**Background**

A consumer brand sells 1/24 and 1/18 scale radio-controlled rock crawlers and upgrade parts for them. It needs a micro steering servo, made under contract. The servos usually fitted to these cars stall or strip their gears when a front wheel wedges between rocks. The brand expects to sell 6,000 a year, in small editions that differ in case colour. The case is in plain view in the open chassis.

The maker is a contract manufacturer of small mechanisms. It has a general machine shop and an assembly room, and suppliers for castings, sheet metal, mouldings, gears, heat treatment, finishing, electronics and catalogue parts.

**Goals**

- Stall torque of 1.25 N m at 7.4 V.
- 60 degrees in 0.08 s or less, unloaded, at 7.4 V.
- 0.35 N m in long intermittent use. A stall that the driver doesn't notice must not burn the servo out.
- At least 60 degrees of travel each way, with positive end stops.
- At most 2 degrees of free play at the output.
- At most 25 g.

**Constraints**

- The mount has two posts 23.5 mm apart, open at the sides, with M2 screws 28 mm apart. The posts reach 10 mm down from the mounting face.
- The output axis stands 5.9 mm from the midpoint between the screws.
- Room: 14 mm wide, 36 mm long over the mounting points, 21 mm below the mounting face and 35 mm high in all. The lead leaves low, at the output end.
- Steering horns have a 25-tooth, 4.9 mm spline, an M2 screw and a radius of about 15 mm.
- Supply of 5 to 8.4 V. The command is a pulse centred on 1,520 microseconds. The plug is a JR type with three sockets at 2.54 mm.
- Mud, dust and splashes, but no immersion.
- The case must open with hand tools.

---

**1. What a wedged wheel does to the servo**

Stall sets the forces. At a 15 mm horn, 1.25 N m is 1.25 / 0.015 = 83 N sideways on the spline. The mount allows 14 mm of width, so the output gear can be about 10 mm across. Its teeth then carry 1.25 N m / 4.35 mm base radius = 287 N. Teeth, output bearings and stops must survive that in short stalls. Heat is sized for 0.35 N m.

**2. A short, fat motor under the gears**

The motor stands upright below a gear deck. I choose a coreless motor with a can 12 mm across and 11 mm long, giving 10 mN m at 4.5 A. A 10 mm can of equal volume would be 1,244 / 78.5 = 15.8 mm long. That adds 4.8 mm below the tabs, 23.8 mm in all, where the mount leaves 21. The price of the fat motor is a swelling of the case to 12.9 mm beside it.

**3. 206:1 in a room 22 mm long**

Behind bridge and lead the motor stalls at about 9.2 mN m. With 67% efficiency the train needs 1.25 / (0.0092 x 0.67) = 203:1. The stages are 8:49, 9:27, 8:28 and 10:32, which make 206:1.

- Three stages would need 5.9:1 each. At module 0.3 an 8-tooth pinion then wants a 47-tooth wheel. Its pitch circle alone is 14.1 mm across, more than the mount's whole width. At module 0.2 the wheel fits, but at the same face width the root stress in the last stage rises by half, from an estimated 970 MPa to about 1,450. Hardened 420 steel yields at about 1,400.
- Four stages in a row lose too. Their centre distances add up to 21.65 mm, and the output gear's radius adds another 5.1.

So the train folds back. The first and third gears share a centre pin, 6.4 mm from the output. The second gear turns 5.45 mm behind it, almost over the motor. It is shaped like a hat and sits over a hood that covers the motor pinion and holds the lower bush.

The output gear is 10.16 mm across in a 10.4 mm room, which leaves side walls of 0.8 mm. The third gear overhangs it and passes the output shaft's 3.7 mm neck with 0.12 mm to spare.

**4. Carrying the output inside its own gear**

No ball bearing that fits inside the gear carries its share of the 287 N. The shaft therefore runs on a hollow bronze post of 3.5 mm, nested in the gear. A 5 x 8 x 2 ball bearing sits above. The mesh is close to the post, so the post takes about 240 N of it. The horn, pushed at mid-height of the free spline, levers 137 N onto the ball bearing, and the mesh can add 47 N. The horn also adds up to 54 N to the post.

**5. Stops that don't bend**

At a radius of 3.2 mm, stall is 1.25 / 0.0032 = 391 N. A 1.2 mm pin loaded 1.13 mm from its root would see about 2,600 MPa. A curved lug 2.9 mm long, in one piece with the shaft, runs in a track in the deck instead. Its root sees about 350 MPa, the track's end, once bedded in, 391 / (1.2 x 1.55) = 210 MPa, both below yield. It stops at 90 degrees each way.

**6. Sensing the output directly**

A potentiometer sits under the deck. Its shaft passes up through the bronze post into an acetal coupler in the output shaft. The coupler is tight on both sides, so the sensor has no play of its own; creep there has yet to be tested. Flats let the output go on one way only.

**7. A case of three milled parts**

The wall outside the motor is only 0.39 mm at the grooves that run round the case ends. Zinc die casting would also take the case from about 8 g to 20 g and break the mass limit. Aluminium 6061-T6, milled and anodised, keeps the mass down, spreads the motor's heat and changes colour without new tools.

Four M1.4 x 22 screws run from the cover into the top case. The mounting tabs belong to the top case.

**8. Keeping splashes out**

There are seven O-rings: one in each case joint, one on the shaft and one under each screw head. The end grooves lay the screw holes open, so the joint rings run inside the screws. Their 0.5 mm cord lies in 0.4 mm of depth. The lead leaves through a rubber grommet with sealant.

**9. Board, lead and heat**

The board hangs on the motor's pins and the potentiometer's legs, 0.3 mm clear of the cover's ledges, so the case screws can't clamp it. The lead's three 1.3 mm wires are soldered into plated holes.

The controller limits current to 4.3 A, so that 8.4 V doesn't overload the teeth. After two seconds of stall it drops to 1.2 A, which still gives 1.2 / 4.1 x 1.27 = 0.37 N m. If its own sensor reaches 75 C it goes lower.

**Making 6,000 a year**

- Case parts: milled from bar. The middle part's second set-up locates on the bored motor seat, because the first mesh bears only about 0.03 mm of error in centre distance.
- Loaded gears and pinions: 420 stainless, turned, hobbed and hardened. Wheels two and three are pressed on the turned-down teeth of their pinions.
- First gear and output shaft: metal injection moulded. Their module 0.15 teeth and 25-tooth spline are finer than the module 0.3 hobs that cut the other gears. The output gear is a cut ring on two flats of the shaft.
- Post and four bushes: turned phosphor bronze.
- Coupler: injection moulded. Grommet: compression moulded. Insulating film: die cut. Control board: etched FR4, with its components (not in the model yet) reflowed.
- Bought: motor with pinion, potentiometer, ball bearing, centre pin, screws, O-rings, lead, plug and twist tie.

**Assembly and service**

1. Press two bushes and the post into the deck.
2. Solder motor, potentiometer and lead to the board. Slide the group in from below and bond it; the sensor's square pocket sets its angle.
3. Fit the upper joint ring, then the first and second gears. Lower the third gear and output shaft as a pair, since one lies in the other's neck. Grease the train.
4. Fit the top case with its bushes, shaft ring and bearing.
5. Pass the lead through the cover's window, fit the cover with its film and rings, drive the four screws, then push the grommet along the lead into its window.
6. Fit the plug, coil the lead and tie it.

Four screws open the case. Changing the potentiometer means unsoldering the board from its three legs and the motor's two pins, and breaking its bond.

**Check against the brief**

- Stall torque 1.25 N m: to be tested. The sum is 9.2 mN m x 206 x 0.67 = 1.27 N m, a margin of 2% that depends on good grease. In the load path, the centre pin's upper bush sees about 130 MPa and the ball bearing, at up to 184 N, is well over its static rating. Flanks in the last two stages will bed in and wear. These stay open: the bearing needs a higher rating, the bush more length, and the brand must say how many stalls the teeth must last.
- 60 degrees in 0.08 s: to be tested. 857 deg/s gives 0.07 s at full speed, and the start from rest must fit in the 0.01 s that is left.
- 0.35 N m intermittent: to be tested. In still air the temperature limit will cut in if the load lasts; the pauses needed must be worked out.
- Long stall: to be tested, with the current steps above. Two seconds at 28 W can heat 1 g of copper by 140 K, too much on top of 75 C, so the first step must come sooner.
- Travel: met, 90 degrees each way between stops, against 60.
- Free play: to be tested; estimated at 1 degree.
- Mass: to be tested. The specified mass is 20 g, but the pieces add up to about 22 g, and the lead's wires add about 2 g more. That leaves little margin under 25 g for board components and grease, still to be added up.
- Mount and room: met. The body is 23 mm long between the posts (limit 23.5), 12.9 mm wide (14), 32.5 mm over the tabs (36), 19 mm below them (21) and 31 mm high (35). Holes are 28 mm apart, the axis 5.9 mm off their midpoint, the lead low at that end. It won't enter a closed 12 mm cut-out.
- Horn and plug: met, with 25 teeth, 4.9 mm, M2; three sockets at 2.54 mm. Supply range and command: to be tested.
- Mud, dust and splashes: to be tested.
- Hand tools: met, by four cross-recess screws.

design.py (build123d, millimetres) builds the pieces and their assembly, and ends with product, the parts list, where each made piece names the folder of its shop programs. Its other words: bodies: what moves as one, the first standing still; joins: how the copies of a body hold; joints: a tree, each at 0 in the pose drawn; stops: copies that meet at the end of a range; couples: gears, screws, belts and cables; cables: drawn only; order: each copy with the way it comes from, and how far; show: about six seconds of the product at work; stands: false if it is held, hung or bolted down; mounted: what a wall, door or bench holds; in_place: wound, tied or threaded where it sits; yearly: how many are made in a year; spec: the ratings, loads, sizes and flows of such a product; drives: what moves each axis; tools: tool points with their payload; tolerances: datums, sizes and fits that matter, by piece. Part 1 of 2:

FILE: design.py
"""Micro RC servo: a coreless motor drives a 25-tooth spline through four spur stages, in a sealed aluminium case of three parts."""

import math
from typing import NamedTuple

from build123d import *


# ---- Outside. x runs across the case and y along it; the motor is at -y, the output and the lead at +y.
WIDTH, LENGTH, CORNER_R = 12, 23, 1
COVER_H, MIDDLE_H, TOP_H = 4, 15, 7
EDGE, BASE_EDGE = 0.3, 0.2  # chamfers on the outer edges
LEAD_IN, SEAT_LEAD_IN, SHAFT_LEAD_IN = 0.1, 0.15, 0.25  # chamfers on thin lips, on seats and bores, and on shaft ends
TAB_SPAN, TAB_T, TAB_R, TAB_HOLE, TAB_PITCH = 32.5, 1.5, 1.5, 2.4, 28
OUTPUT_Y = 5.9
PLATEAU_W, PLATEAU_H, PLATEAU_END_Y, PLATEAU_EDGE_END = 10, 0.8, -6.1, 2  # its chamfer ends short of the boss
BOSS_D, BOSS_H = 9.6, 1.1
BARREL_D, BARREL_BLEND = 12.9, 4  # the swelling round the motor
GROOVES, GROOVE_W, GROOVE_PITCH, GROOVE_FIRST = 5, 1, 2.35, 2.15
GROOVE_DEPTH, GROOVE_CORNER_R = 0.45, 4  # grooves round the output end
GROOVE_BARREL_D = 12.8  # floor of the grooves round the motor end
GROOVE_RUN_OUT_R, GROOVE_END_Y, GROOVE_END_ANGLE = 4, -0.3, 31
SPLINE_TEETH, SPLINE_D, SPLINE_ROOT_D, SPLINE_LAND = 25, 4.9, 4.35, 0.1  # servo spline 25T, 4.9 mm
SPLINE_FREE, SPLINE_EDGE = 3.1, 0.25
SPLINE_L, CONE_L = 2.9, 0.55  # the spline runs out in a cone of 34 degrees, which leads bearing and shaft ring onto the journal
HORN_THREAD, HORN_PITCH, HORN_MOUTH = 2, 0.4, 2.4  # horn screw M2
HORN_THREAD_L, HORN_DRILL_L = 4.5, 5.5

# ---- Gear train: module, teeth of pinion and wheel, centre distance, backlash, pressure angle. 206 : 1 in all
STAGE_1 = 0.15, 8, 49, 4.35, 0.03, 20
STAGE_2 = 0.3, 9, 27, 5.45, 0.03, 25
STAGE_3 = 0.3, 8, 28, STAGE_2[3], 0.02, 25
STAGE_4 = 0.3, 10, 32, 6.4, 0.012, 25
PINION_SHIFT, PINION_ADDENDUM, WHEEL_ADDENDUM, DEDENDUM, ROOT_FILLET = 0.45, 0.85, 1.05, 1.25, 0.35  # in modules
CENTRE_Y = OUTPUT_Y - STAGE_4[3]
END_Y = CENTRE_Y - STAGE_2[3]
MOTOR_Y = CENTRE_Y - STAGE_1[3]
END_PLAY, RUNNING_PLAY, PRESS = 0.05, 0.02, 0.02  # along the spindles; across a journal; interference in the aluminium
PIN_D, CENTRE_PIN_L, JOURNAL_L = 1.5, 10, 1.5  # the centre pin and the second pinion's journals
BUSH_D, BUSH_L = 2.2, 1.6
GEAR_1_FACE, GEAR_1_H, DIMPLE_D, DIMPLE_DEPTH = 0.9, 2.1, 2.6, 0.3
COLLAR_D, COLLAR_H = 2.2, 0.2  # the first gear's thrust collar
GEAR_2_FACE, HAT_D, HAT_ROOM_D, HAT_ROOM_H, CROWN_T = 0.75, 5.6, 4.5, 2.05, 1.5
GEAR_3_FACE, OUTPUT_FACE = 1.55, 3.1
STUB_2_D, STUB_3_D, STUB_PRESS = 2.6, 3.2, 0.015  # a wheel is pressed on its pinion's turned-down teeth
HUB_D, HUB_FLATS, FOOT_D, FOOT_T, NECK_D, SHOULDER_D = 6.8, 6.2, 7.6, 0.7, 3.7, 5.6  # the output shaft
POST_D, POST_L, POST_SHANK_L, POST_FLANGE_D, POST_FLANGE_T, POST_HOLE = 3.5, 2.9, 2.7, 4.4, 0.3, 1.8  # its plain lower bearing
COUPLER_D, COUPLER_FLAT, COUPLER_L, COUPLER_PRESS = 2.7, 0.2, 1.8, 0.04
LUG_W, LUG_H, LUG_ARC, STOP_R, TRACK_W, TRAVEL = 1.2, 1.9, 30, 3.2, 1.5, 90

# ---- Bought units
MOTOR_D, MOTOR_L, MOTOR_NOSE_D, MOTOR_NOSE_L = 12, 11, 3.5, 0.5
BRUSH_BAR_L, BRUSH_BAR_W, BRUSH_BAR_H = 9.2, 2.6, 1.4
MOTOR_SHAFT_D, MOTOR_SHAFT_L, PINION_HUB_D, PINION_HUB_L, PINION_FACE = 1, 1.4, 1.8, 1, 1.15
MOTOR_WALL, MAGNET_D, MAGNET_L, WINDING_T, COMMUTATOR_T, AIR_GAP = 1.2, 6.8, 8.2, 1, 1, 0.2  # the can is the magnet's return path
MOTOR_PIN_DS, MOTOR_PIN_L, MOTOR_PIN_PITCH = (0.7, 1), 1.5, 6.8  # the plus pin is the thicker, so the motor fits the board one way only
SENSOR_W, SENSOR_R, SENSOR_H, SENSOR_SHAFT_D, SENSOR_SHAFT_L = 7.6, 2.2, 3.5, 1.2, 7.8
SENSOR_FLAT, SENSOR_FLAT_L = 0.25, 1.8
SENSOR_LEG_D, SENSOR_PIN_D, SENSOR_PIN_L, SENSOR_PIN_X, SENSOR_PIN_Y, SENSOR_PIN_PITCH = 0.7, 0.45, 1.4, 2.4, 4.2, 1.27
UPPER_BORE, UPPER_D, BEARING_W = 5, 8, 2  # ball bearing MR85
RING_WALL, RELIEF = 0.4, 0.1  # a bearing ring's wall; room beside the ring that a shoulder leaves free
BOND, SENSOR_BOND, UNIT_PLAY = 0.02, 0.04, 0.05  # play of a seat with retaining compound, of the sensor's pocket, and between the two parts of a bought unit

# ---- Screws and seals
SCREW_D, SCREW_PITCH, SCREW_L, SCREW_HEAD_D, SCREW_HEAD_H = 1.4, 0.3, 22, 2.5, 0.8  # pan head to JCIS 10-70, type 3
SCREW_X, SCREW_Y, SCREW_HOLE, NOTCH_R = 4.75, 10.25, 1.5, 1.35
SCREW_THREADED, SCREW_THREAD_L, SCREW_DRILL_L = 6, 4.4, 5.2
SCREW_CORD, SCREW_GLAND_D, SCREW_GLAND_H = 0.3, 1.9, 0.35
JOINT_CORD, JOINT_GLAND, JOINT_GLAND_W = 0.5, 0.4, 0.6  # the joint rings run inside the screw holes, which the grooves lay open
SHAFT_CORD, SHAFT_GLAND_D, SHAFT_GLAND_H, SHAFT_HOLE = 0.5, 5.84, 0.6, 5.2
LIP_H, COVER_LIP_H, LIP_PLAY, LIP_WALL = 0.9, 0.9, 0.03, 0.85  # the spigots of both case joints

# ---- Inside the case, with heights from the piece's own underside
GEAR_ROOM_W, GEAR_ROOM_H, BEARING_SEAT_H = 10.4, 5.9, 2.1
BAY_W, BAY_END_Y, BAY_CORNER_R, BAY_BLEND, BAY_H, SEAT_H = 10, 10.5, 3.3, 3.3, 8, 12.1
SOCKET_TAPER, SOCKET_H = 7.5, 1.1  # the socket for the cover's lip
PINION_ROOM_D, PINION_ROOM_H, NOSE_PLAY = 2.1, 2.8, 0.1
GEAR_1_ROOM_D, GEAR_1_FLOOR, GEAR_2_ROOM_D, GEAR_2_FLOOR, FOOT_ROOM_D = 7.9, 13.65, 8.75, 14.7, 7.9
HOOD_D, HOOD_TOP, DECK_SEAT_DEPTH, PIN_HOLE = 4.2, 16.8, 1.25, 1.7
FLOOR_T, LEDGE_W, LEDGE_PLAY = 0.8, 3.4, 0.3  # the board hangs on motor and potentiometer, clear of the cover's ledges
FILM_T, FILM_PLAY = 0.1, 0.3
BOARD_T, BOARD_PLAY, BOARD_END_Y, BOARD_CORNER_R = 0.8, 0.25, 8, 1
PAD_PLAY, LEAD_PAD_HOLE, LEAD_PAD_PITCH, LEAD_PAD_Y = 0.2, 0.8, 1.5, 6.6

# ---- Lead, grommet, plug and tie
WIRE_D, LEAD_Z = 1.3, 2.25
WINDOW_W, WINDOW_H, GROMMET_SQUEEZE, LEAD_GRIP, RIBBON_WEB = 5.4, 2.8, 0.3, 0.1, 0.6
BOOT_W, BOOT_H, BOOT_L, BOOT_R = 6.2, 3.6, 2.6, 1
NECK_L, BEAD_W, BEAD_L = 2.6, 6, 0.7
PLUG_L, PLUG_W, PLUG_T, PLUG_PITCH, PLUG_KEY = 14.2, 7.9, 2.7, 2.54, 0.5  # JR servo plug, for 0.64 mm pins at 2.54 mm
PLUG_BAND_L, PLUG_BAND_STEP, PLUG_NOSE, PLUG_MOUTH, PLUG_ENTRY = 5, 0.2, 1, 1.6, 0.9
CONTACT_W, CONTACT_L, CONTACT_WALL = 1.7, 12, 0.15
PLUG_TURN, PLUG_RISE, PLUG_LEAN, PLUG_AT = 19, 7, 28, (-39.8, 22.7)
TIE_W, TIE_T, TIE_WIRE_D, TIE_LOOP, TIE_LOOP_R, TIE_KNOT_D, TIE_KNOT_L = 3.6, 0.15, 0.5, 5.6, 1.1, 1.8, 1.8
TIE_TAIL_W, TIE_TAILS = 2.8, ((12, 2), (13, 153))  # length and direction of each tail
COIL_TURN, COIL_RISE, COIL_LEAN, COIL_AT = 15, 11, 77, (-15.5, 25.7, 6)

# ---- Heights above the base
MIDDLE_Z = COVER_H
TOP_Z = MIDDLE_Z + MIDDLE_H
ROOF_Z = TOP_Z + GEAR_ROOM_H
SEAT_Z = MIDDLE_Z + SEAT_H
DECK_H = MIDDLE_H + LIP_H
BOSS_TOP = TOP_H + PLATEAU_H + BOSS_H
BUSH_SEAT_DEPTH = BUSH_L - END_PLAY  # a bush stands proud of hood and roof, and takes the end thrust
DECK_BUSH_Z = MIDDLE_Z + GEAR_1_FLOOR - DECK_SEAT_DEPTH
HOOD_BUSH_Z = MIDDLE_Z + HOOD_TOP - BUSH_SEAT_DEPTH
ROOF_BUSH_Z = ROOF_Z + BUSH_SEAT_DEPTH
GEARS_TOP = ROOF_BUSH_Z - BUSH_L - END_PLAY
PINION_Z = SEAT_Z + MOTOR_NOSE_L + END_PLAY
GEAR_1_Z = DECK_BUSH_Z + BUSH_L + END_PLAY - DIMPLE_DEPTH
PINION_2_Z = HOOD_BUSH_Z + BUSH_L + END_PLAY
GEAR_2_Z = PINION_2_Z - HAT_ROOM_H
PINION_3_Z = GEAR_1_Z + GEAR_1_H + END_PLAY
GEAR_3_Z = GEARS_TOP - GEAR_3_FACE
CENTRE_PIN_Z = GEARS_TOP + JOURNAL_L - CENTRE_PIN_L
OUTPUT_Z = MIDDLE_Z + DECK_H + RELIEF
POST_Z = OUTPUT_Z - FOOT_T - END_PLAY - POST_FLANGE_T
BEARING_Z = ROOF_Z + BEARING_SEAT_H - BEARING_W
SHAFT_RING_Z = BEARING_Z + BEARING_W + SHAFT_GLAND_H / 2
BOARD_Z = SEAT_Z - MOTOR_L - BRUSH_BAR_H - BOARD_T
LEDGE_Z = BOARD_Z - LEDGE_PLAY

# ---- Sizes that follow. Heights on the output shaft count from the output gear's underside.
PIN_BORE, MOTOR_SEAT_D, UPPER_SEAT_D = PIN_D + RUNNING_PLAY, MOTOR_D + BOND, UPPER_D + BOND
HAT_H, PINION_2_H, PINION_3_H = HAT_ROOM_H + CROWN_T, GEARS_TOP - PINION_2_Z, GEARS_TOP - PINION_3_Z
FOOT_FLOOR = POST_Z - MIDDLE_Z
TRACK_FLOOR = OUTPUT_Z - FOOT_T - LUG_H - RELIEF - MIDDLE_Z
OUTPUT_H = TOP_Z + BOSS_TOP + SPLINE_FREE - OUTPUT_Z
SHOULDER_H = BEARING_Z - END_PLAY - OUTPUT_Z
JOURNAL_H = OUTPUT_H - SPLINE_L - CONE_L
POST_BORE_H = POST_L + RELIEF - FOOT_T - END_PLAY
COUPLER_H = POST_BORE_H + RELIEF

SCREWS = [(sx * SCREW_X, sy * SCREW_Y) for sy in (-1, 1) for sx in (-1, 1)]
MOTOR_PINS = [(s * MOTOR_PIN_PITCH / 2, MOTOR_Y) for s in (-1, 1)]
SENSOR_PINS = [(SENSOR_PIN_X, SENSOR_PIN_Y + k * SENSOR_PIN_PITCH) for k in (-1, 0, 1)]
LEAD_PADS = [(k * LEAD_PAD_PITCH, LEAD_PAD_Y) for k in (-1, 0, 1)]
UP = (Align.CENTER, Align.CENTER, Align.MIN)
DOWN = (Align.CENTER, Align.CENTER, Align.MAX)


# ---- Sketches that several pieces share
def level(z):
    return Plane.XY.offset(z)


def body_outline():
    """The plan of the middle case and the cover: a rounded rectangle with the barrel blended in."""
    with BuildSketch() as plan:
        RectangleRounded(WIDTH, LENGTH, CORNER_R)
        with Locations((0, MOTOR_Y)):
            Circle(BARREL_D / 2)
        fillet([v for v in plan.vertices() if abs(abs(v.X) - WIDTH / 2) < 0.01 and abs(v.Y - MOTOR_Y) < WIDTH / 4], BARREL_BLEND)
    return plan.sketch


def top_outline():
    with BuildSketch() as plan:
        RectangleRounded(WIDTH, LENGTH, CORNER_R)
    return plan.sketch


def tab_outline():
    with BuildSketch() as plan:
        RectangleRounded(WIDTH, TAB_SPAN, TAB_R)
    return plan.sketch


def plateau():
    with BuildSketch() as plan:
        with Locations((0, (OUTPUT_Y + PLATEAU_END_Y) / 2)):
            SlotCenterToCenter(OUTPUT_Y - PLATEAU_END_Y, PLATEAU_W, rotation=90)
    return plan.sketch


def notches():
    """The cover's corners are cut back for the screw heads."""
    with BuildSketch() as plan:
        with GridLocations(2 * (SCREW_X + NOTCH_R), 2 * (SCREW_Y + NOTCH_R), 2, 2):
            RectangleRounded(4 * NOTCH_R, 4 * NOTCH_R, NOTCH_R)
    return plan.sketch


def sensor_outline(play=0.0):
    with BuildSketch() as plan:
        RectangleRounded(SENSOR_W + play, SENSOR_W + play, SENSOR_R)
    return plan.sketch


def gear_room(inset=0.0):
    """The plan of the gear room; the deck's spigot and the upper joint ring follow it."""
    with BuildSketch() as plan:
        SlotCenterToCenter(2 * OUTPUT_Y, GEAR_ROOM_W - 2 * inset, rotation=90)
    return plan.sketch


def socket(inset=0.0, end=BAY_END_Y, corner=BAY_CORNER_R):
    """The plan of the socket under the motor bore. It is convex all round, so that the stretched joint ring stays in the groove of the cover's lip."""
    radius, taper = MOTOR_SEAT_D / 2 - inset, math.radians(SOCKET_TAPER)
    half = (radius - (end - inset - MOTOR_Y) * math.sin(taper)) / math.cos(taper)
    with BuildSketch() as plan:
        with BuildLine():
            arc = CenterArc((0, MOTOR_Y), radius, 180 - SOCKET_TAPER, 180 + 2 * SOCKET_TAPER)
            FilletPolyline(arc @ 1, (half, end - inset), (-half, end - inset), arc @ 0, radius=corner - inset)
        make_face()
    return plan.sketch


def narrowed(inset, width, blend):
    """The socket's plan, narrowed to that width beside the motor."""
    with BuildSketch() as plan:
        add(socket(inset))
        with Locations((0, MOTOR_Y)):
            Rectangle(width, LENGTH, align=(Align.CENTER, Align.MIN), mode=Mode.INTERSECT)
            Circle(MOTOR_SEAT_D / 2 - inset)
        fillet([v for v in plan.vertices() if abs(abs(v.X) - width / 2) < 0.01 and MOTOR_Y < v.Y < 0], blend)
    return plan.sketch


def bay():
    """The motor bore and the room beside it, inside the grooves' floor."""
    return narrowed(0, BAY_W, BAY_BLEND)


def tray():
    """The cover's floor, between the two ledges that back the board."""
    return narrowed(LIP_WALL, 2 * LEDGE_W, BAY_BLEND)


def groove_paths():
    """Centre lines of the round run-outs that the grooves are swept with: one round the output end, one round the barrel."""
    x, y = WIDTH / 2 - GROOVE_DEPTH + GROOVE_RUN_OUT_R, LENGTH / 2 - GROOVE_DEPTH + GROOVE_RUN_OUT_R
    with BuildLine() as output_end:
        FilletPolyline((x, GROOVE_END_Y), (x, y), (-x, y), (-x, GROOVE_END_Y), radius=GROOVE_CORNER_R + GROOVE_RUN_OUT_R)
    with BuildLine() as motor_end:
        CenterArc((0, MOTOR_Y), GROOVE_BARREL_D / 2 + GROOVE_RUN_OUT_R, 180 + GROOVE_END_ANGLE, 180 - 2 * GROOVE_END_ANGLE)
    return output_end.wire(), motor_end.wire()


def groove():
    with BuildSketch() as plan:
        for path in groove_paths():
            SlotArc(path, 2 * GROOVE_RUN_OUT_R)
    return plan.sketch


def stop_arc(y, half):
    with BuildLine() as arc:
        CenterArc((0, y), STOP_R, 90 - half, 2 * half)
    return arc.wire()


def stop_track():
    """The stop lug meets the round ends of this track at the ends of the travel."""
    return stop_arc(OUTPUT_Y, TRAVEL + LUG_ARC / 2 - 2 * math.degrees(math.asin((TRACK_W - LUG_W) / 4 / STOP_R)))


def polar(radius, angle):
    return radius * math.cos(angle), radius * math.sin(angle)


class Teeth(NamedTuple):
    """Shift and addendum are in modules; thinning is this gear's share of the backlash."""
    module: float
    count: int
    pressure_angle: float
    shift: float
    addendum: float
    thinning: float

    @property
    def tip_d(self):
        return round(self.module * (self.count + 2 * (self.shift + self.addendum)), 2)

    @property
    def root_d(self):
        return self.module * (self.count + 2 * (self.shift - DEDENDUM))


def stage(module, pinion, wheel, centres, backlash, angle):
    """The teeth of a pinion, and of a wheel that is shifted to suit the centre distance."""
    shift = centres / module - (pinion + wheel) / 2 - PINION_SHIFT
    return Teeth(module, pinion, angle, PINION_SHIFT, PINION_ADDENDUM, backlash / 2), Teeth(module, wheel, angle, shift, WHEEL_ADDENDUM, backlash / 2)


(PINION_1, WHEEL_1), (PINION_2, WHEEL_2), (PINION_3, WHEEL_3), (PINION_4, WHEEL_4) = (stage(*sizes) for sizes in (STAGE_1, STAGE_2, STAGE_3, STAGE_4))


def toothed(teeth, first):
    """Involute spur teeth with round roots; the first tooth points at the angle first."""
    pressure, pitch_r, step = math.radians(teeth.pressure_angle), teeth.module * teeth.count / 2, 2 * math.pi / teeth.count
    base_r, tip_r, root_r = pitch_r * math.cos(pressure), teeth.tip_d / 2, teeth.root_d / 2
    foot_r = max(base_r, root_r + ROOT_FILLET * teeth.module)
    thickness = teeth.module * (math.pi / 2 + 2 * teeth.shift * math.tan(pressure)) - teeth.thinning

    def half(radius):
        roll = math.acos(base_r / radius)
        return thickness / (2 * pitch_r) + math.tan(pressure) - pressure - math.tan(roll) + roll

    flank = [foot_r + (tip_r - foot_r) * share for share in (0, 0.12, 0.35, 0.68, 1)]
    with BuildLine() as tooth:
        for side in (-1, 1):
            ThreePointArc(*[polar(r, side * half(r)) for r in flank[:3]])
            ThreePointArc(*[polar(r, side * half(r)) for r in flank[2:]])
        RadiusArc(polar(tip_r, half(tip_r)), polar(tip_r, -half(tip_r)), tip_r)
        ThreePointArc(polar(foot_r, half(foot_r)), polar(root_r, step / 2), polar(foot_r, step - half(foot_r)))
    with BuildSketch() as plan:
        make_face([edge.rotate(Axis.Z, first + k * 360 / teeth.count) for k in range(teeth.count) for edge in tooth.edges()])
    return plan.sketch


def wheel(teeth, toward):
    """A wheel with a gap toward its pinion."""
    return toothed(teeth, toward + 180 / teeth.count)


def stub_hole(teeth, stub_d):
    """The toothed hole by which a wheel sits on its pinion; it grips the stub's tips."""
    with BuildSketch() as hole:
        add(toothed(teeth, 90))
        Circle((stub_d - STUB_PRESS) / 2, mode=Mode.INTERSECT)
    return hole.sketch


def turned_down(teeth, stub_d):
    """What is taken off a pinion's teeth to leave the stub."""
    with BuildSketch() as ring:
        Circle(teeth.tip_d)
        Circle(stub_d / 2, mode=Mode.SUBTRACT)
    return ring.sketch


def flatted(diameter, depth):
    """A D section, with its flat toward +y."""
    with BuildSketch() as section:
        Circle(diameter / 2)
        with Locations((0, diameter / 2 - depth)):
            Rectangle(diameter, diameter, align=(Align.CENTER, Align.MIN), mode=Mode.SUBTRACT)
    return section.sketch


def hub_section(play=0.0, stock=0.0):
    """The output shaft's hub; two flats carry the output gear's torque."""
    with BuildSketch() as section:
        Circle((HUB_D + play) / 2 + stock)
        Rectangle(HUB_FLATS + play, FOOT_D, mode=Mode.INTERSECT)
    return section.sketch


def spline():
    step, tip, root = 2 * math.pi / SPLINE_TEETH, SPLINE_LAND / SPLINE_D, SPLINE_LAND / SPLINE_ROOT_D
    tooth = ((SPLINE_ROOT_D, root - step / 2), (SPLINE_D, -tip), (SPLINE_D, tip), (SPLINE_ROOT_D, step / 2 - root))
    with BuildSketch() as plan:
        Polygon(*[polar(d / 2, k * step + angle) for k in range(SPLINE_TEETH) for d, angle in tooth], align=None)
    return plan.sketch


def drilled(diameter, depth, angle=140):
    """The solid of a blind hole with its drill point, mouth at the origin, running to +z."""
    with BuildSketch(Plane.XZ) as section:
        Polygon((0, 0), (diameter / 2, 0), (diameter / 2, depth), (0, depth + diameter / 2 / math.tan(math.radians(angle / 2))), align=None)
    return revolve(section.sketch, Axis.Z, mode=Mode.PRIVATE)


def rim(part, z, radius, at=(0, 0)):
    """The round edges of that radius about that axis, at height z."""
    return [e for e in part.edges().filter_by(GeomType.CIRCLE) if abs(e.radius - radius) < 0.001 and (e.arc_center - Vector(*at, z)).length < 0.001]


# ---- Case
def make_top_case():
    with BuildPart() as case:
        extrude(top_outline(), TOP_H)
        chamfer(case.edges().group_by(Axis.Z)[-1], EDGE)
        with BuildSketch():  # mounting tabs
            add(tab_outline())
            with GridLocations(0, TAB_PITCH, 1, 2):
                Circle(TAB_HOLE / 2, mode=Mode.SUBTRACT)
        extrude(amount=TAB_T)
        with BuildSketch(level(TOP_H)):
            add(plateau())
        extrude(amount=PLATEAU_H)
        chamfer(case.edges().group_by(Axis.Z)[-1], EDGE)
        with BuildSketch(level(TOP_H)):  # the plateau keeps its square edge beside the boss
            add(plateau())
            with Locations((0, PLATEAU_EDGE_END)):
                Rectangle(WIDTH, LENGTH, align=(Align.CENTER, Align.MIN), mode=Mode.INTERSECT)
        extrude(amount=PLATEAU_H)
        with Locations((0, OUTPUT_Y, TOP_H + PLATEAU_H)):
            Cylinder(BOSS_D / 2, BOSS_H, align=UP)
        chamfer(case.edges().group_by(Axis.Z)[-1], EDGE)

        extrude(gear_room(), GEAR_ROOM_H, mode=Mode.SUBTRACT)
        chamfer([e for e in case.edges().group_by(Axis.Z)[0] if gear_room().wire().distance_to(e @ 0.5) < 0.001], SEAT_LEAD_IN)
        with Locations((0, OUTPUT_Y, GEAR_ROOM_H)):  # bearing seat, relief, gland and shaft hole
            Cylinder(UPPER_SEAT_D / 2, BEARING_SEAT_H, align=UP, mode=Mode.SUBTRACT)
            Cylinder(UPPER_D / 2 - RING_WALL, BEARING_SEAT_H + RELIEF, align=UP, mode=Mode.SUBTRACT)
            Cylinder(SHAFT_GLAND_D / 2, BEARING_SEAT_H + SHAFT_GLAND_H, align=UP, mode=Mode.SUBTRACT)
            Cylinder(SHAFT_HOLE / 2, BOSS_TOP, align=UP, mode=Mode.SUBTRACT)
        with Locations((0, CENTRE_Y, GEAR_ROOM_H), (0, END_Y, GEAR_ROOM_H)):
            Cylinder(BUSH_D / 2, BUSH_SEAT_DEPTH, align=UP, mode=Mode.SUBTRACT)
        for d, y in ((UPPER_SEAT_D, OUTPUT_Y), (BUSH_D, CENTRE_Y), (BUSH_D, END_Y)):
            chamfer(rim(case, GEAR_ROOM_H, d / 2, (0, y)), SEAT_LEAD_IN)
        with Locations(*SCREWS):  # tapped M1.4
            Cylinder(SCREW_D / 2, SCREW_THREAD_L, align=UP, mode=Mode.SUBTRACT)
            add(drilled(SCREW_D - SCREW_PITCH, SCREW_DRILL_L), mode=Mode.SUBTRACT)
    return case.part


def make_middle_case():
    with BuildPart() as case:
        extrude(body_outline(), MIDDLE_H)
        with BuildSketch(*[level(GROOVE_FIRST + k * GROOVE_PITCH) for k in range(GROOVES)]):
            add(groove())
        extrude(amount=GROOVE_W, mode=Mode.SUBTRACT)

        with BuildSketch(level(MIDDLE_H)):  # the deck is a spigot with a groove for the joint ring
            add(gear_room(JOINT_GLAND))
        extrude(amount=JOINT_GLAND_W)
        with BuildSketch(level(MIDDLE_H + JOINT_GLAND_W)):
            add(gear_room(LIP_PLAY))
        extrude(amount=LIP_H - JOINT_GLAND_W)
        chamfer(case.edges().group_by(Axis.Z)[-1], LEAD_IN)
        with Locations((0, OUTPUT_Y, FOOT_FLOOR)):  # recess for the output shaft's foot
            Cylinder(FOOT_ROOM_D / 2, MIDDLE_H, align=UP, mode=Mode.SUBTRACT)
        with BuildSketch(level(TRACK_FLOOR)):
            SlotArc(stop_track(), TRACK_W)
        extrude(amount=MIDDLE_H, mode=Mode.SUBTRACT)
        with Locations((0, END_Y, GEAR_2_FLOOR)):  # gear 2 turns round a hood that covers the motor pinion
            Cylinder(GEAR_2_ROOM_D / 2, MIDDLE_H, align=UP, mode=Mode.SUBTRACT)
            Cylinder(HOOD_D / 2, HOOD_TOP - GEAR_2_FLOOR, align=UP)
        with Locations((0, CENTRE_Y, GEAR_1_FLOOR)):  # gear 1's recess opens the hood toward the pinion
            Cylinder(GEAR_1_ROOM_D / 2, MIDDLE_H, align=UP, mode=Mode.SUBTRACT)
            Cylinder(BUSH_D / 2, DECK_SEAT_DEPTH, align=DOWN, mode=Mode.SUBTRACT)
            Cylinder(PIN_HOLE / 2, GEAR_1_FLOOR - SEAT_H, align=DOWN, mode=Mode.SUBTRACT)
        with Locations((0, END_Y, HOOD_TOP)):
            Cylinder(BUSH_D / 2, BUSH_SEAT_DEPTH, align=DOWN, mode=Mode.SUBTRACT)
        with Locations((0, OUTPUT_Y, FOOT_FLOOR)):
            Cylinder(POST_D / 2, FOOT_FLOOR - SEAT_H, align=DOWN, mode=Mode.SUBTRACT)
        for z, d, y in ((GEAR_1_FLOOR, BUSH_D, CENTRE_Y), (HOOD_TOP, BUSH_D, END_Y), (FOOT_FLOOR, POST_D, OUTPUT_Y)):
            chamfer(rim(case, z, d / 2, (0, y)), LEAD_IN)

        extrude(socket(), SOCKET_H, mode=Mode.SUBTRACT)
        chamfer([e for e in case.edges().group_by(Axis.Z)[0] if socket().wire().distance_to(e @ 0.5) < 0.001], SEAT_LEAD_IN)
        extrude(bay(), BAY_H, mode=Mode.SUBTRACT)
        with BuildSketch():  # seats of motor and sensor
            with Locations((0, MOTOR_Y)):
                Circle(MOTOR_SEAT_D / 2)
            with Locations((0, OUTPUT_Y)):
                add(sensor_outline(SENSOR_BOND))
        extrude(amount=SEAT_H, mode=Mode.SUBTRACT)
        mouth = Pos(0, OUTPUT_Y, BAY_H) * sensor_outline(SENSOR_BOND).wire()
        chamfer([e for e in case.edges() if mouth.distance_to(e @ 0.5) < 0.001], EDGE)
        with Locations((0, MOTOR_Y, SEAT_H)):
            Cylinder((MOTOR_NOSE_D + NOSE_PLAY) / 2, MOTOR_NOSE_L + NOSE_PLAY, align=UP, mode=Mode.SUBTRACT)
            Cylinder(PINION_ROOM_D / 2, PINION_ROOM_H, align=UP, mode=Mode.SUBTRACT)
        with Locations(*SCREWS):
            Hole(SCREW_HOLE / 2)
    return case.part


def make_bottom_cover():
    with BuildPart() as cover:
        extrude(body_outline(), COVER_H)
        chamfer(cover.edges().group_by(Axis.Z)[0], BASE_EDGE)
        with BuildSketch(level(COVER_H)):  # lip with a groove for the joint ring
            add(socket(JOINT_GLAND))
        extrude(amount=JOINT_GLAND_W)
        with BuildSketch(level(COVER_H + JOINT_GLAND_W)):
            add(socket(LIP_PLAY))
        extrude(amount=COVER_LIP_H - JOINT_GLAND_W)
        chamfer(cover.edges().group_by(Axis.Z)[-1], LEAD_IN)
        with BuildSketch(level(LEDGE_Z)):
            add(socket(LIP_WALL))
        extrude(amount=COVER_H, mode=Mode.SUBTRACT)
        chamfer(cover.faces().sort_by(Axis.Z)[-1].inner_wires()[0].edges(), SHAFT_LEAD_IN)  # leads the board in
        with BuildSketch(level(FLOOR_T)):
            add(tray())
        extrude(amount=COVER_H, mode=Mode.SUBTRACT)
        extrude(notches(), SCREW_HEAD_H, mode=Mode.SUBTRACT)
        with Locations(*[Location((x, y, SCREW_HEAD_H), (180, 0, 0)) for x, y in SCREWS]):
            CounterBoreHole(SCREW_HOLE / 2, SCREW_GLAND_D / 2, SCREW_GLAND_H)
        with BuildSketch(Plane.XZ.offset(-LENGTH / 2)):  # window for the grommet
            with Locations((0, LEAD_Z)):
                SlotOverall(WINDOW_W, WINDOW_H)
        extrude(amount=NECK_L + BEAD_L, mode=Mode.SUBTRACT)
    return cover.part


# ---- Gears. All but the first are hobbed from bar, each wheel and pinion by itself, and hardened.
def make_gear_1():
    """Its wheel is finer than the hobs and lightly loaded, so it is moulded in one with its pinion"""
    with BuildPart() as gear:
        extrude(wheel(WHEEL_1, -90), GEAR_1_FACE)
        extrude(toothed(PINION_2, -90), GEAR_1_H - COLLAR_H)
        Cylinder(COLLAR_D / 2, GEAR_1_H, align=UP)  # the collar keeps the pinion's teeth below the output gear's, which overhang them
        Cylinder(DIMPLE_D / 2, DIMPLE_DEPTH, align=UP, mode=Mode.SUBTRACT)  # the deck's bush stands in the dimple
        with Locations((0, 0, GEAR_1_H)):
            CounterSinkHole(PIN_BORE / 2, PIN_BORE / 2 + SEAT_LEAD_IN, counter_sink_angle=90)
    return gear.part


def make_gear_2():
    """A hat-shaped wheel; its crown sits on the second pinion."""
    with BuildPart() as gear:
        extrude(wheel(WHEEL_2, 90), GEAR_2_FACE)
        Cylinder(HAT_D / 2, HAT_H, align=UP)
        Cylinder(HAT_ROOM_D / 2, HAT_ROOM_H, align=UP, mode=Mode.SUBTRACT)
        chamfer(rim(gear, 0, HAT_ROOM_D / 2), SHAFT_LEAD_IN)
        extrude(stub_hole(PINION_3, STUB_2_D), HAT_H, mode=Mode.SUBTRACT)
    return gear.part


def make_pinion_2():
    """Cut on its own spindle, whose ground journals run in the hood and the roof."""
    with BuildPart() as pinion:
        with Locations((0, 0, -JOURNAL_L)):
            Cylinder(PIN_D / 2, PINION_2_H + 2 * JOURNAL_L, align=UP)
        chamfer(pinion.edges().filter_by(GeomType.CIRCLE), SHAFT_LEAD_IN)
        extrude(toothed(PINION_3, 90), PINION_2_H)
        extrude(turned_down(PINION_3, STUB_2_D), CROWN_T, mode=Mode.SUBTRACT)
    return pinion.part


def make_gear_3():
    with BuildPart() as gear:
        extrude(wheel(WHEEL_3, -90), GEAR_3_FACE)
        extrude(stub_hole(PINION_4, STUB_3_D), GEAR_3_FACE, mode=Mode.SUBTRACT)
    return gear.part


def make_pinion_3():
    """Bonded on the centre pin, which backs its rim and turns with it in the bushes."""
    with BuildPart() as pinion:
        extrude(toothed(PINION_4, 90), PINION_3_H)
        with BuildSketch(level(PINION_3_H)):
            add(turned_down(PINION_4, STUB_3_D))
        extrude(amount=-GEAR_3_FACE, mode=Mode.SUBTRACT)
        with Locations((0, 0, PINION_3_H)):
            CounterSinkHole(PIN_BORE / 2, PIN_BORE / 2 + LEAD_IN, counter_sink_angle=90)
    return pinion.part


def make_output_gear():
    with BuildPart() as gear:
        extrude(wheel(WHEEL_4, -90), OUTPUT_FACE)
        extrude(hub_section(BOND), OUTPUT_FACE, mode=Mode.SUBTRACT)
    return gear.part


def make_output_shaft(stock=0.0, horn_hole=True):
    """stock: left on journal, hub and bore, for grinding."""
    with BuildPart() as shaft:
        with BuildSketch(level(OUTPUT_H)):
            add(spline())
        extrude(amount=-SPLINE_L - CONE_L)
        with BuildSketch(Plane.XZ):  # lead-in of the spline
            Polygon((SPLINE_D / 2 - SPLINE_EDGE, OUTPUT_H), (SPLINE_D / 2 + SPLINE_EDGE, OUTPUT_H), (SPLINE_D / 2 + SPLINE_EDGE, OUTPUT_H - 2 * SPLINE_EDGE), align=None)
        revolve(axis=Axis.Z, mode=Mode.SUBTRACT)
        with BuildSketch(Plane.XZ):  # journal and cone
            radius, root = UPPER_BORE / 2 + stock, SPLINE_ROOT_D / 2 - SPLINE_LAND / 2
            Polygon((0, SHOULDER_H), (radius, SHOULDER_H), (radius, JOURNAL_H - 2 * stock), (root, JOURNAL_H + CONE_L), (0, JOURNAL_H + CONE_L), align=None)
        revolve(axis=Axis.Z)
        with BuildSketch():  # the third gear reaches into the neck; the shoulder for the bearing stands on the side that never meets it
            Rectangle(NECK_D, SHOULDER_D, align=(Align.CENTER, Align.MIN))
            Circle(SHOULDER_D / 2, mode=Mode.INTERSECT)
            Circle(NECK_D / 2)
        extrude(amount=SHOULDER_H)
        hub = extrude(hub_section(stock=stock), OUTPUT_FACE)
        chamfer([e for e in shaft.edges() if hub.faces().sort_by(Axis.Z)[-1].outer_wire().distance_to(e @ 0.5) < 0.001], SEAT_LEAD_IN)
        Cylinder(FOOT_D / 2, FOOT_T, align=DOWN)
        with BuildSketch(level(-FOOT_T)):
            SlotArc(stop_arc(0, LUG_ARC / 2), LUG_W)
        extrude(amount=-LUG_H)
        with Locations((0, 0, -FOOT_T)):  # the bore that runs on the lower bearing
            Cylinder(POST_D / 2 - stock, FOOT_T + POST_BORE_H, align=UP, mode=Mode.SUBTRACT)
        chamfer(rim(shaft, -FOOT_T, POST_D / 2 - stock), SEAT_LEAD_IN + stock)
        extrude(flatted(COUPLER_D, COUPLER_FLAT), COUPLER_H + COUPLER_L, mode=Mode.SUBTRACT)
        if horn_hole:
            with Locations((0, 0, OUTPUT_H)):
                CounterSinkHole(HORN_THREAD / 2, HORN_MOUTH / 2, HORN_THREAD_L, counter_sink_angle=90)
            with Locations(Location((0, 0, OUTPUT_H), (180, 0, 0))):
                add(drilled(HORN_THREAD - HORN_PITCH, HORN_DRILL_L, 118), mode=Mode.SUBTRACT)
    return shaft.part


def make_sensor_coupler():
    """Tight in the output shaft and on the potentiometer's shaft, so the sensor follows without play. Its flats let the output go on one way only."""
    with BuildPart() as coupler:
        extrude(flatted(COUPLER_D + COUPLER_PRESS, COUPLER_FLAT), COUPLER_L)
        chamfer(coupler.edges().group_by(Axis.Z)[-1], SEAT_LEAD_IN)
        extrude(flatted(SENSOR_SHAFT_D - COUPLER_PRESS, SENSOR_FLAT), COUPLER_L, mode=Mode.SUBTRACT)
        chamfer(coupler.faces().sort_by(Axis.Z)[0].inner_wires()[0].edges(), SHAFT_LEAD_IN)
    return coupler.part


def make_lower_bearing():
    """A bronze post inside the output gear, where it takes nearly all of the last mesh's force. Its flange lies on z = 0 and takes the end thrust."""
    with BuildPart() as post:
        Cylinder((POST_D + PRESS) / 2, POST_SHANK_L, align=DOWN)
        Cylinder(POST_FLANGE_D / 2, POST_FLANGE_T, align=UP)
        Cylinder((POST_D - RUNNING_PLAY) / 2, POST_FLANGE_T + POST_L, align=UP)
        chamfer(post.edges().group_by(Axis.Z)[0] + post.edges().group_by(Axis.Z)[-1], SHAFT_LEAD_IN)
        Hole(POST_HOLE / 2)
    return post.part


def make_pin_bush():
    """It is pressed home on z = 0, which closes its bore to this size. It goes in on a sizing mandrel, so the bore is sized last."""
    with BuildPart() as bush:
        Cylinder((BUSH_D + PRESS) / 2, BUSH_L, align=UP)
        chamfer(bush.edges().group_by(Axis.Z)[0], SEAT_LEAD_IN)
        with Locations((0, 0, BUSH_L)):
            CounterSinkHole(PIN_BORE / 2, PIN_BORE / 2 + LEAD_IN, counter_sink_angle=90)
    return bush.part


# ---- Board, film and grommet
def board_outline():
    inset = LIP_WALL + BOARD_PLAY
    return socket(inset, BOARD_END_Y + inset, BOARD_CORNER_R + inset)


def make_control_board():
    with BuildPart() as board:
        extrude(board_outline(), BOARD_T)
        for place, pin in zip(MOTOR_PINS, MOTOR_PIN_DS):
            with Locations(place):
                Hole((pin + PAD_PLAY) / 2)
        with Locations(*SENSOR_PINS):
            Hole((SENSOR_PIN_D + PAD_PLAY) / 2)
        with Locations(*LEAD_PADS):
            Hole(LEAD_PAD_HOLE / 2)
    return board.part


def make_insulating_film():
    with BuildPart() as film:
        extrude(narrowed(LIP_WALL + FILM_PLAY, 2 * (LEDGE_W - FILM_PLAY), BAY_BLEND + FILM_PLAY), FILM_T)
    return film.part


def make_grommet():
    """Its shoulder lies on z = 0; the boot stands outside the case, toward +z."""
    with BuildPart() as grommet:
        with BuildSketch():
            RectangleRounded(BOOT_W, BOOT_H, BOOT_R)
        extrude(amount=BOOT_L)
        fillet(grommet.edges().group_by(Axis.Z)[-1], EDGE)
        with BuildSketch():
            SlotOverall(WINDOW_W + GROMMET_SQUEEZE, WINDOW_H + GROMMET_SQUEEZE)
        extrude(amount=-NECK_L)
        with BuildSketch(level(-NECK_L)):  # the bead springs out behind the wall
            SlotOverall(BEAD_W, WINDOW_H)
        extrude(amount=-BEAD_L)
        chamfer(grommet.edges().group_by(Axis.Z)[0], EDGE)
        with BuildSketch():  # the passage is tight on the flat lead; the squeezed neck clamps it, and sealant fills the creases
            Rectangle(2 * WIRE_D, RIBBON_WEB)
            with GridLocations(WIRE_D, 0, 3, 1):
                Circle((WIRE_D - LEAD_GRIP) / 2)
        extrude(amount=LENGTH, both=True, mode=Mode.SUBTRACT)
    return grommet.part


# ---- Bought parts
def make_motor():
    """The can's front face lies on z = 0."""
    with BuildPart() as motor:
        Cylinder(MOTOR_D / 2, MOTOR_L, align=DOWN)
        chamfer(motor.edges().group_by(Axis.Z)[-1], EDGE)
        with Locations((0, 0, -MOTOR_WALL)):  # the magnet stands inside the winding
            Cylinder(MOTOR_D / 2 - MOTOR_WALL, MOTOR_L - MOTOR_WALL, align=DOWN, mode=Mode.SUBTRACT)
            Cylinder(MAGNET_D / 2, MAGNET_L, align=DOWN)
        Cylinder(MOTOR_NOSE_D / 2, MOTOR_NOSE_L, align=UP)
        with Locations((0, 0, -MOTOR_L)):
            Cylinder(MOTOR_D / 2, AIR_GAP, align=UP)
            for (x, _), pin in zip(MOTOR_PINS, MOTOR_PIN_DS):
                with Locations((x, 0)):
                    Cylinder(pin / 2, BRUSH_BAR_H + MOTOR_PIN_L, align=DOWN)
        with BuildSketch(level(-MOTOR_L)):  # the brush holder, which the board lies against
            SlotOverall(BRUSH_BAR_L, BRUSH_BAR_W)
        extrude(amount=-BRUSH_BAR_H)
        Hole((MOTOR_SHAFT_D + UNIT_PLAY) / 2, MOTOR_L)
    return motor.part


def make_motor_rotor():
    """The shaft with its commutator and the ironless cup winding."""
    with BuildPart() as rotor:
        with Locations((0, 0, -MOTOR_WALL - AIR_GAP)):
            Cylinder(MAGNET_D / 2 + AIR_GAP + WINDING_T, MAGNET_L + COMMUTATOR_T, align=DOWN)
            Cylinder(MAGNET_D / 2 + AIR_GAP, MAGNET_L, align=DOWN, mode=Mode.SUBTRACT)
        with Locations((0, 0, MOTOR_SHAFT_L)):
            Cylinder(MOTOR_SHAFT_D / 2, MOTOR_L + MOTOR_SHAFT_L - END_PLAY, align=DOWN)
    return rotor.part


def make_motor_pinion():
    """It comes with the motor, pressed on the shaft by its hub."""
    with BuildPart() as pinion:
        extrude(toothed(PINION_1, 90), PINION_HUB_L + PINION_FACE)
        Cylinder(PINION_HUB_D / 2, PINION_HUB_L, align=UP)
        Cylinder((MOTOR_SHAFT_D - STUB_PRESS) / 2, SEAT_Z + MOTOR_SHAFT_L - PINION_Z, align=UP, mode=Mode.SUBTRACT)
    return pinion.part


def make_potentiometer():
    """Its mounting face lies on z = 0. It stands on the board on three stiff legs with shoulders."""
    with BuildPart() as body:
        extrude(sensor_outline(), -SENSOR_H)
        chamfer(body.edges().group_by(Axis.Z)[-1], EDGE)
        legs = SEAT_Z - SENSOR_H - BOARD_Z - BOARD_T
        with Locations(*[(x, y - OUTPUT_Y, -SENSOR_H) for x, y in SENSOR_PINS]):
            Cylinder(SENSOR_LEG_D / 2, legs, align=DOWN)
            Cylinder(SENSOR_PIN_D / 2, legs + SENSOR_PIN_L, align=DOWN)
        Hole((SENSOR_SHAFT_D + UNIT_PLAY) / 2, SENSOR_H / 2)
    return body.part


def make_potentiometer_shaft():
    with BuildPart() as shaft:
        with BuildSketch(level(SENSOR_SHAFT_L)):
            add(flatted(SENSOR_SHAFT_D, SENSOR_FLAT))
        extrude(amount=-SENSOR_FLAT_L)
        chamfer(shaft.edges().group_by(Axis.Z)[-1], SEAT_LEAD_IN)
        with Locations((0, 0, END_PLAY - SENSOR_H / 2)):
            Cylinder(SENSOR_SHAFT_D / 2, SENSOR_SHAFT_L - SENSOR_FLAT_L + SENSOR_H / 2 - END_PLAY, align=UP)
    return shaft.part


def make_upper_bearing_inner():
    with BuildPart() as ring:
        Cylinder(UPPER_BORE / 2 + RING_WALL, BEARING_W, align=UP)
        Hole(UPPER_BORE / 2)
    return ring.part


def make_upper_bearing_outer():
    with BuildPart() as ring:
        Cylinder(UPPER_D / 2, BEARING_W, align=UP)
        chamfer(ring.edges().filter_by(GeomType.CIRCLE), LEAD_IN)
        with Locations((0, 0, 0), (0, 0, BEARING_W)):
            Cylinder(UPPER_D / 2 - RING_WALL, 2 * RELIEF, mode=Mode.SUBTRACT)
        Hole((UPPER_BORE + UNIT_PLAY) / 2 + RING_WALL)
    return ring.part


def make_centre_pin():
    with BuildPart() as pin:
        Cylinder(PIN_D / 2, CENTRE_PIN_L, align=UP)
        chamfer(pin.edges().filter_by(GeomType.CIRCLE), SHAFT_LEAD_IN)
    return pin.part


def make_case_screw():
    with BuildPart() as screw:
        Cylinder(SCREW_HEAD_D / 2, SCREW_HEAD_H, align=UP)
        fillet(screw.edges().group_by(Axis.Z)[-1], EDGE)
        with Locations((0, 0, SCREW_HEAD_H)), PolarLocations(0, 2, angular_range=180):  # cross recess
            Box(SCREW_D, SCREW_PITCH, SCREW_HEAD_H / 2, align=DOWN, mode=Mode.SUBTRACT)
        Cylinder(SCREW_D / 2, SCREW_L, align=DOWN)
        chamfer(screw.edges().group_by(Axis.Z)[0], SCREW_PITCH / 2)
    return screw.part


def o_ring(plan, cord):
    """An O-ring as it lies in its groove, along the edge of that plan."""
    path = plan.wire()
    with BuildPart() as ring:
        with BuildSketch(Plane(path @ 0, z_dir=path % 0)):
            Circle(cord / 2)
        sweep(path=path)
    return ring.part


def make_upper_joint_ring():
    return o_ring(gear_room(JOINT_GLAND / 2), JOINT_CORD)


def make_lower_joint_ring():
    return o_ring(socket(JOINT_GLAND / 2), JOINT_CORD)


def make_shaft_ring():
    with BuildPart() as ring:
        Torus((UPPER_BORE + SHAFT_GLAND_D) / 4, SHAFT_CORD / 2)
    return ring.part


def make_screw_ring():
    with BuildPart() as ring:
        Torus((SCREW_D + SCREW_GLAND_D) / 4, SCREW_CORD / 2)
    return ring.part


def make_plug():
    """Its mating face lies on z = 0, the sockets in a row along x; the wires leave toward +z."""
    with BuildPart() as plug:
        with BuildSketch() as section:
            Rectangle(PLUG_W, PLUG_T)
            chamfer(section.vertices().group_by(Axis.Y)[-1], PLUG_KEY)
        extrude(amount=PLUG_L)
        chamfer(plug.edges().group_by(Axis.Z)[0], EDGE)
        with Locations((0, 0, PLUG_L)):
            Box(PLUG_W + 2 * PLUG_BAND_STEP, PLUG_T, PLUG_BAND_L, align=DOWN)
        with BuildSketch():
            with GridLocations(PLUG_PITCH, 0, 3, 1):
                Rectangle(PLUG_MOUTH, PLUG_MOUTH)
        extrude(amount=(PLUG_MOUTH - PLUG_ENTRY) / 2, taper=45, mode=Mode.SUBTRACT)
        with GridLocations(PLUG_PITCH, 0, 3, 1):
            Box(PLUG_ENTRY, PLUG_ENTRY, PLUG_NOSE, align=UP, mode=Mode.SUBTRACT)
            with Locations((0, 0, PLUG_NOSE)):
                Box(CONTACT_W, CONTACT_W, PLUG_L, align=UP, mode=Mode.SUBTRACT)
    return plug.part


def make_plug_contact():
    with BuildPart() as contact:
        with BuildSketch():
            Rectangle(CONTACT_W, CONTACT_W)
            Rectangle(CONTACT_W - 2 * CONTACT_WALL, CONTACT_W - 2 * CONTACT_WALL, mode=Mode.SUBTRACT)
        extrude(amount=CONTACT_L)
    return contact.part


def bundle(wall):
    """The section of the five strands that the tie holds; its upper rear corner is empty."""
    with BuildSketch() as section:
        Rectangle(TIE_LOOP + 2 * wall, TIE_LOOP + 2 * wall)
        empty, *full = section.vertices().sort_by_distance((TIE_LOOP, -TIE_LOOP, 0))
        fillet(full, TIE_LOOP_R + wall)
        fillet(section.vertices().sort_by_distance(empty.center())[0], TIE_LOOP / 2 + wall)
    return section.sketch


def make_twist_tie():
    """The loop lies about x; the knot and both tails stand toward +z."""
    with BuildPart() as tie:
        for wall, width in ((TIE_T, TIE_W), (TIE_WIRE_D - TIE_T, TIE_WIRE_D)):  # foil, and the wire inside it
            with BuildSketch(Plane.YZ):
                add(bundle(wall))
                add(bundle(0), mode=Mode.SUBTRACT)
            extrude(amount=width / 2, both=True)
        knot = Plane((TIE_KNOT_D / 2, -TIE_KNOT_D / 2, TIE_LOOP / 2))
        with Locations(knot):
            Cylinder(TIE_KNOT_D / 2, TIE_KNOT_L, align=UP)
        fillet(tie.edges().group_by(Axis.Z)[-1], TIE_WIRE_D)
        for length, direction in TIE_TAILS:
            tail = knot.offset(TIE_KNOT_L / 2).rotated((0, 0, direction))
            with BuildSketch(tail):
                Polygon((0, -TIE_WIRE_D), (TIE_W, -TIE_TAIL_W / 2), (length, -TIE_TAIL_W / 2), (length, TIE_TAIL_W / 2), (TIE_W, TIE_TAIL_W / 2), (0, TIE_WIRE_D), align=None)
            extrude(amount=TIE_T / 2, both=True)
            with BuildSketch(Plane(tail.origin, z_dir=tail.x_dir)):
                Circle(TIE_WIRE_D / 2)
            extrude(amount=length)
    return tie.part


# ---- Where the coiled lead and its plug lie
COIL = Pos(COIL_AT) * Rot(Z=COIL_TURN) * Rot(Y=-COIL_RISE) * Rot(X=COIL_LEAN)
PLUG_POSE = Rot(Z=PLUG_TURN) * Rot(Y=90 - PLUG_RISE) * Rot(Z=-PLUG_LEAN)
PLUG = Pos(*PLUG_AT, -(PLUG_POSE * make_plug()).bounding_box().min.Z) * PLUG_POSE
TIE = COIL * Pos(0, 0, -WIRE_D / 2)
LEAD_OUT = [(-0.6, 18, 2.4), (-2.3, 22, 2.9), (-5.3, 25.3, 3.5), (-9.3, 26.5, 4)]  # from the grommet to the coil

COIL_PATH = [  # along the coil, across it, toward its front, and the ribbon's twist
    (0, -2, 0, 0), (-7.5, -2.9, 0, 0), (-12, -3.5, 0, 0), (-15.2, -2.4, 0, 0), (-16.4, 0.8, 0, 0), (-15.3, 4.1, 0, 0), (-12.3, 5.5, 0, 0), (-8.3, 4.4, 0, 0), (-3.5, 2.4, 0, 0),
    (0, 2, 0, 0), (6, 2.2, 0, 0), (10, 3, 0, 0), (13.5, 3.4, 0, 0), (16.4, 2, 0, 0), (17, -1.3, 0, 0), (14, -3.2, 0, 0), (8.5, -2.7, 0, 0), (3.5, -1.1, 0, 0),
    (0, -0.65, 0, 0), (-7.5, -1.5, 0, 0), (-12, -2.1, 0, 0), (-14.3, -1.3, 0, 0), (-15, 0.9, 0, 0), (-14.2, 3.2, 0, 0), (-12.2, 4.1, 0, 0), (-8.6, 3, 0, 0), (-3.7, 1, 0, 0),
    (0, 0.65, 0, 0), (6, 0.4, -1, 0), (10.5, 0.9, -3, 0), (14.5, 1.2, -4, 0), (17, -1.6, -4, 0), (14.8, -4.6, -4, 0), (10, -4, -4, 20), (5, -1.8, -3.3, 60),
    (0, -0.7, -2.7, 90), (-5.5, 0, -3.3, 95),
]


def lead_wire(side):
    """One wire of the flat lead, from under its hole in the board, which the bare core is turned up into, to its contact in the plug. side: -1, 0 or 1."""
    places = [LEAD_PADS[side + 1], (side * WIRE_D, LENGTH / 2 - NECK_L - BEAD_L), (side * WIRE_D, LENGTH / 2 + BOOT_L)]
    inside = [("case", Vector(x, y, LEAD_Z), Vector(0, 1, 0)) for x, y in places]
    coil, plug = Plane(COIL), Plane(PLUG)
    middle = [Vector(0, LENGTH / 2 + BOOT_L, LEAD_Z), *map(Vector, LEAD_OUT), *[coil.from_local_coords(p[:3]) for p in COIL_PATH], plug.from_local_coords((0, 0, PLUG_L))]
    twists, outside = [None] * len(LEAD_OUT) + [p[3] for p in COIL_PATH], []
    for before, at, after, twist in zip(middle, middle[1:], middle[2:], twists):
        way = ((at - before).normalized() + (after - at).normalized()).normalized()
        across = way.cross(Vector(0, 0, 1)) if twist is None else way.cross(way.cross(coil.z_dir)).rotate(Axis((0, 0, 0), way), twist)
        outside.append(("case", at + across.normalized() * side * WIRE_D, way))
    ends = [("case", plug.from_local_coords((side * PLUG_PITCH, 0, z)), -plug.z_dir) for z in (PLUG_L, PLUG_NOSE + CONTACT_L / 2)]
    return [[body, [round(v, 2) for v in at], [round(v, 3) for v in way]] for body, at, way in inside + outside + ends]


if __name__ == "__main__":
    bush, screw, screw_ring, contact = make_pin_bush(), make_case_screw(), make_screw_ring(), make_plug_contact()
    assembly = Compound(children=[
        Location((0, 0, MIDDLE_Z)) * make_middle_case(),  # Middle case-1
        Location((0, 0, TOP_Z)) * make_top_case(),  # Top case-1
        Location((0, 0, 0)) * make_bottom_cover(),  # Bottom cover-1
        Location((0, MOTOR_Y, SEAT_Z)) * make_motor(),  # Motor-1
        Location((0, MOTOR_Y, SEAT_Z)) * make_motor_rotor(),  # Motor rotor-1
        Location((0, MOTOR_Y, PINION_Z)) * make_motor_pinion(),  # Motor pinion-1
        Location((0, CENTRE_Y, GEAR_1_Z)) * make_gear_1(),  # First gear-1
        Location((0, END_Y, GEAR_2_Z)) * make_gear_2(),  # Second gear-1
        Location((0, END_Y, PINION_2_Z)) * make_pinion_2(),  # Second pinion-1
        Location((0, CENTRE_Y, GEAR_3_Z)) * make_gear_3(),  # Third gear-1
        Location((0, CENTRE_Y, PINION_3_Z)) * make_pinion_3(),  # Third pinion-1
        Location((0, CENTRE_Y, CENTRE_PIN_Z)) * make_centre_pin(),  # Centre pin-1
        Location((0, OUTPUT_Y, OUTPUT_Z)) * make_output_gear(),  # Output gear-1
        Location((0, OUTPUT_Y, OUTPUT_Z)) * make_output_shaft(),  # Output shaft-1
        Location((0, OUTPUT_Y, OUTPUT_Z + COUPLER_H)) * make_sensor_coupler(),  # Sensor coupler-1
        Location((0, CENTRE_Y, DECK_BUSH_Z)) * bush,  # Pin bush-1
        Location((0, CENTRE_Y, ROOF_BUSH_Z), (180, 0, 0)) * bush,  # Pin bush-2
        Location((0, END_Y, HOOD_BUSH_Z)) * bush,  # Pin bush-3
        Location((0, END_Y, ROOF_BUSH_Z), (180, 0, 0)) * bush,  # Pin bush-4
        Location((0, OUTPUT_Y, POST_Z)) * make_lower_bearing(),  # Lower bearing-1
        Location((0, OUTPUT_Y, BEARING_Z)) * make_upper_bearing_inner(),  # Upper bearing inner-1
        Location((0, OUTPUT_Y, BEARING_Z)) * make_upper_bearing_outer(),  # Upper bearing outer-1
        Location((0, OUTPUT_Y, SEAT_Z)) * make_potentiometer(),  # Potentiometer-1
        Location((0, OUTPUT_Y, SEAT_Z)) * make_potentiometer_shaft(),  # Potentiometer shaft-1
        Location((0, 0, BOARD_Z)) * make_control_board(),  # Control board-1
        Location((0, 0, FLOOR_T)) * make_insulating_film(),  # Insulating film-1
        Location((0, LENGTH / 2, LEAD_Z), (-90, 0, 0)) * make_grommet(),  # Grommet-1
        Location((0, OUTPUT_Y, SHAFT_RING_Z)) * make_shaft_ring(),  # Shaft ring-1
        Location((0, 0, TOP_Z + JOINT_GLAND_W / 2)) * make_upper_joint_ring(),  # Upper joint ring-1
        Location((0, 0, MIDDLE_Z + JOINT_GLAND_W / 2)) * make_lower_joint_ring(),  # Lower joint ring-1
        *[Location((x, y, SCREW_HEAD_H + SCREW_GLAND_H / 2)) * screw_ring for x, y in SCREWS],  # Screw ring
        *[Location((x, y, SCREW_HEAD_H), (180, 0, 0)) * screw for x, y in SCREWS],  # Case screw
        PLUG * make_plug(),  # Plug-1
        *[PLUG * Pos(k * PLUG_PITCH, 0, PLUG_NOSE) * contact for k in (-1, 0, 1)],  # Plug contact
        TIE * make_twist_tie(),  # Twist tie-1
    ])

CASE = {"material": "aluminium 6061-T6", "finish": "black anodised"}
GEAR = {"material": "stainless steel 420", "finish": "stainless steel"}
BRONZE = {"material": "phosphor bronze", "finish": "bronze"}
MOTOR = {"bought": "coreless motor 12 x 12, 7.4 V, 30500 rpm, 10 mN m and 4.5 A at stall, magnet N35SH, with steel pinion module 0.15, 8 teeth"}
SENSOR = {"bought": "servo potentiometer 5k linear, 7.6 mm, 210 deg, D shaft, board legs"}
UPPER = {"bought": "ball bearing MR85 open 5 x 8 x 2", "material": "stainless steel 420", "finish": "steel"}
PLUG_UNIT = {"bought": "JR servo plug, 3 sockets at 2.54 mm, 3 A, 5 A peak"}
RING = {"material": "rubber NBR", "finish": "black rubber"}
Z_AXIS, ABOVE, BELOW = [0, 0, 1], [0, 0, 1], [0, 0, -1]
MOTOR_SEAT_AT = [0, MOTOR_Y - MOTOR_SEAT_D / 2, (BAY_H + SEAT_H) / 2]
BUSH_SEAT, BRONZE_SHANK = {"d": BUSH_D, "size": "JS8"}, "js7"
COUPLER_BAND, COUPLER_SEAT_BAND = [-0.02, 0.05], [-0.05, 0.02]


def copies(name, count):
    return [f"{name}-{k + 1}" for k in range(count)]


def spindle(name, y, z):
    return {"name": name, "type": "hinge", "on": "case", "moves": name, "at": [0, y, z], "axis": Z_AXIS}


product = {
    "name": "Micro RC servo",
    "yearly": 6000,
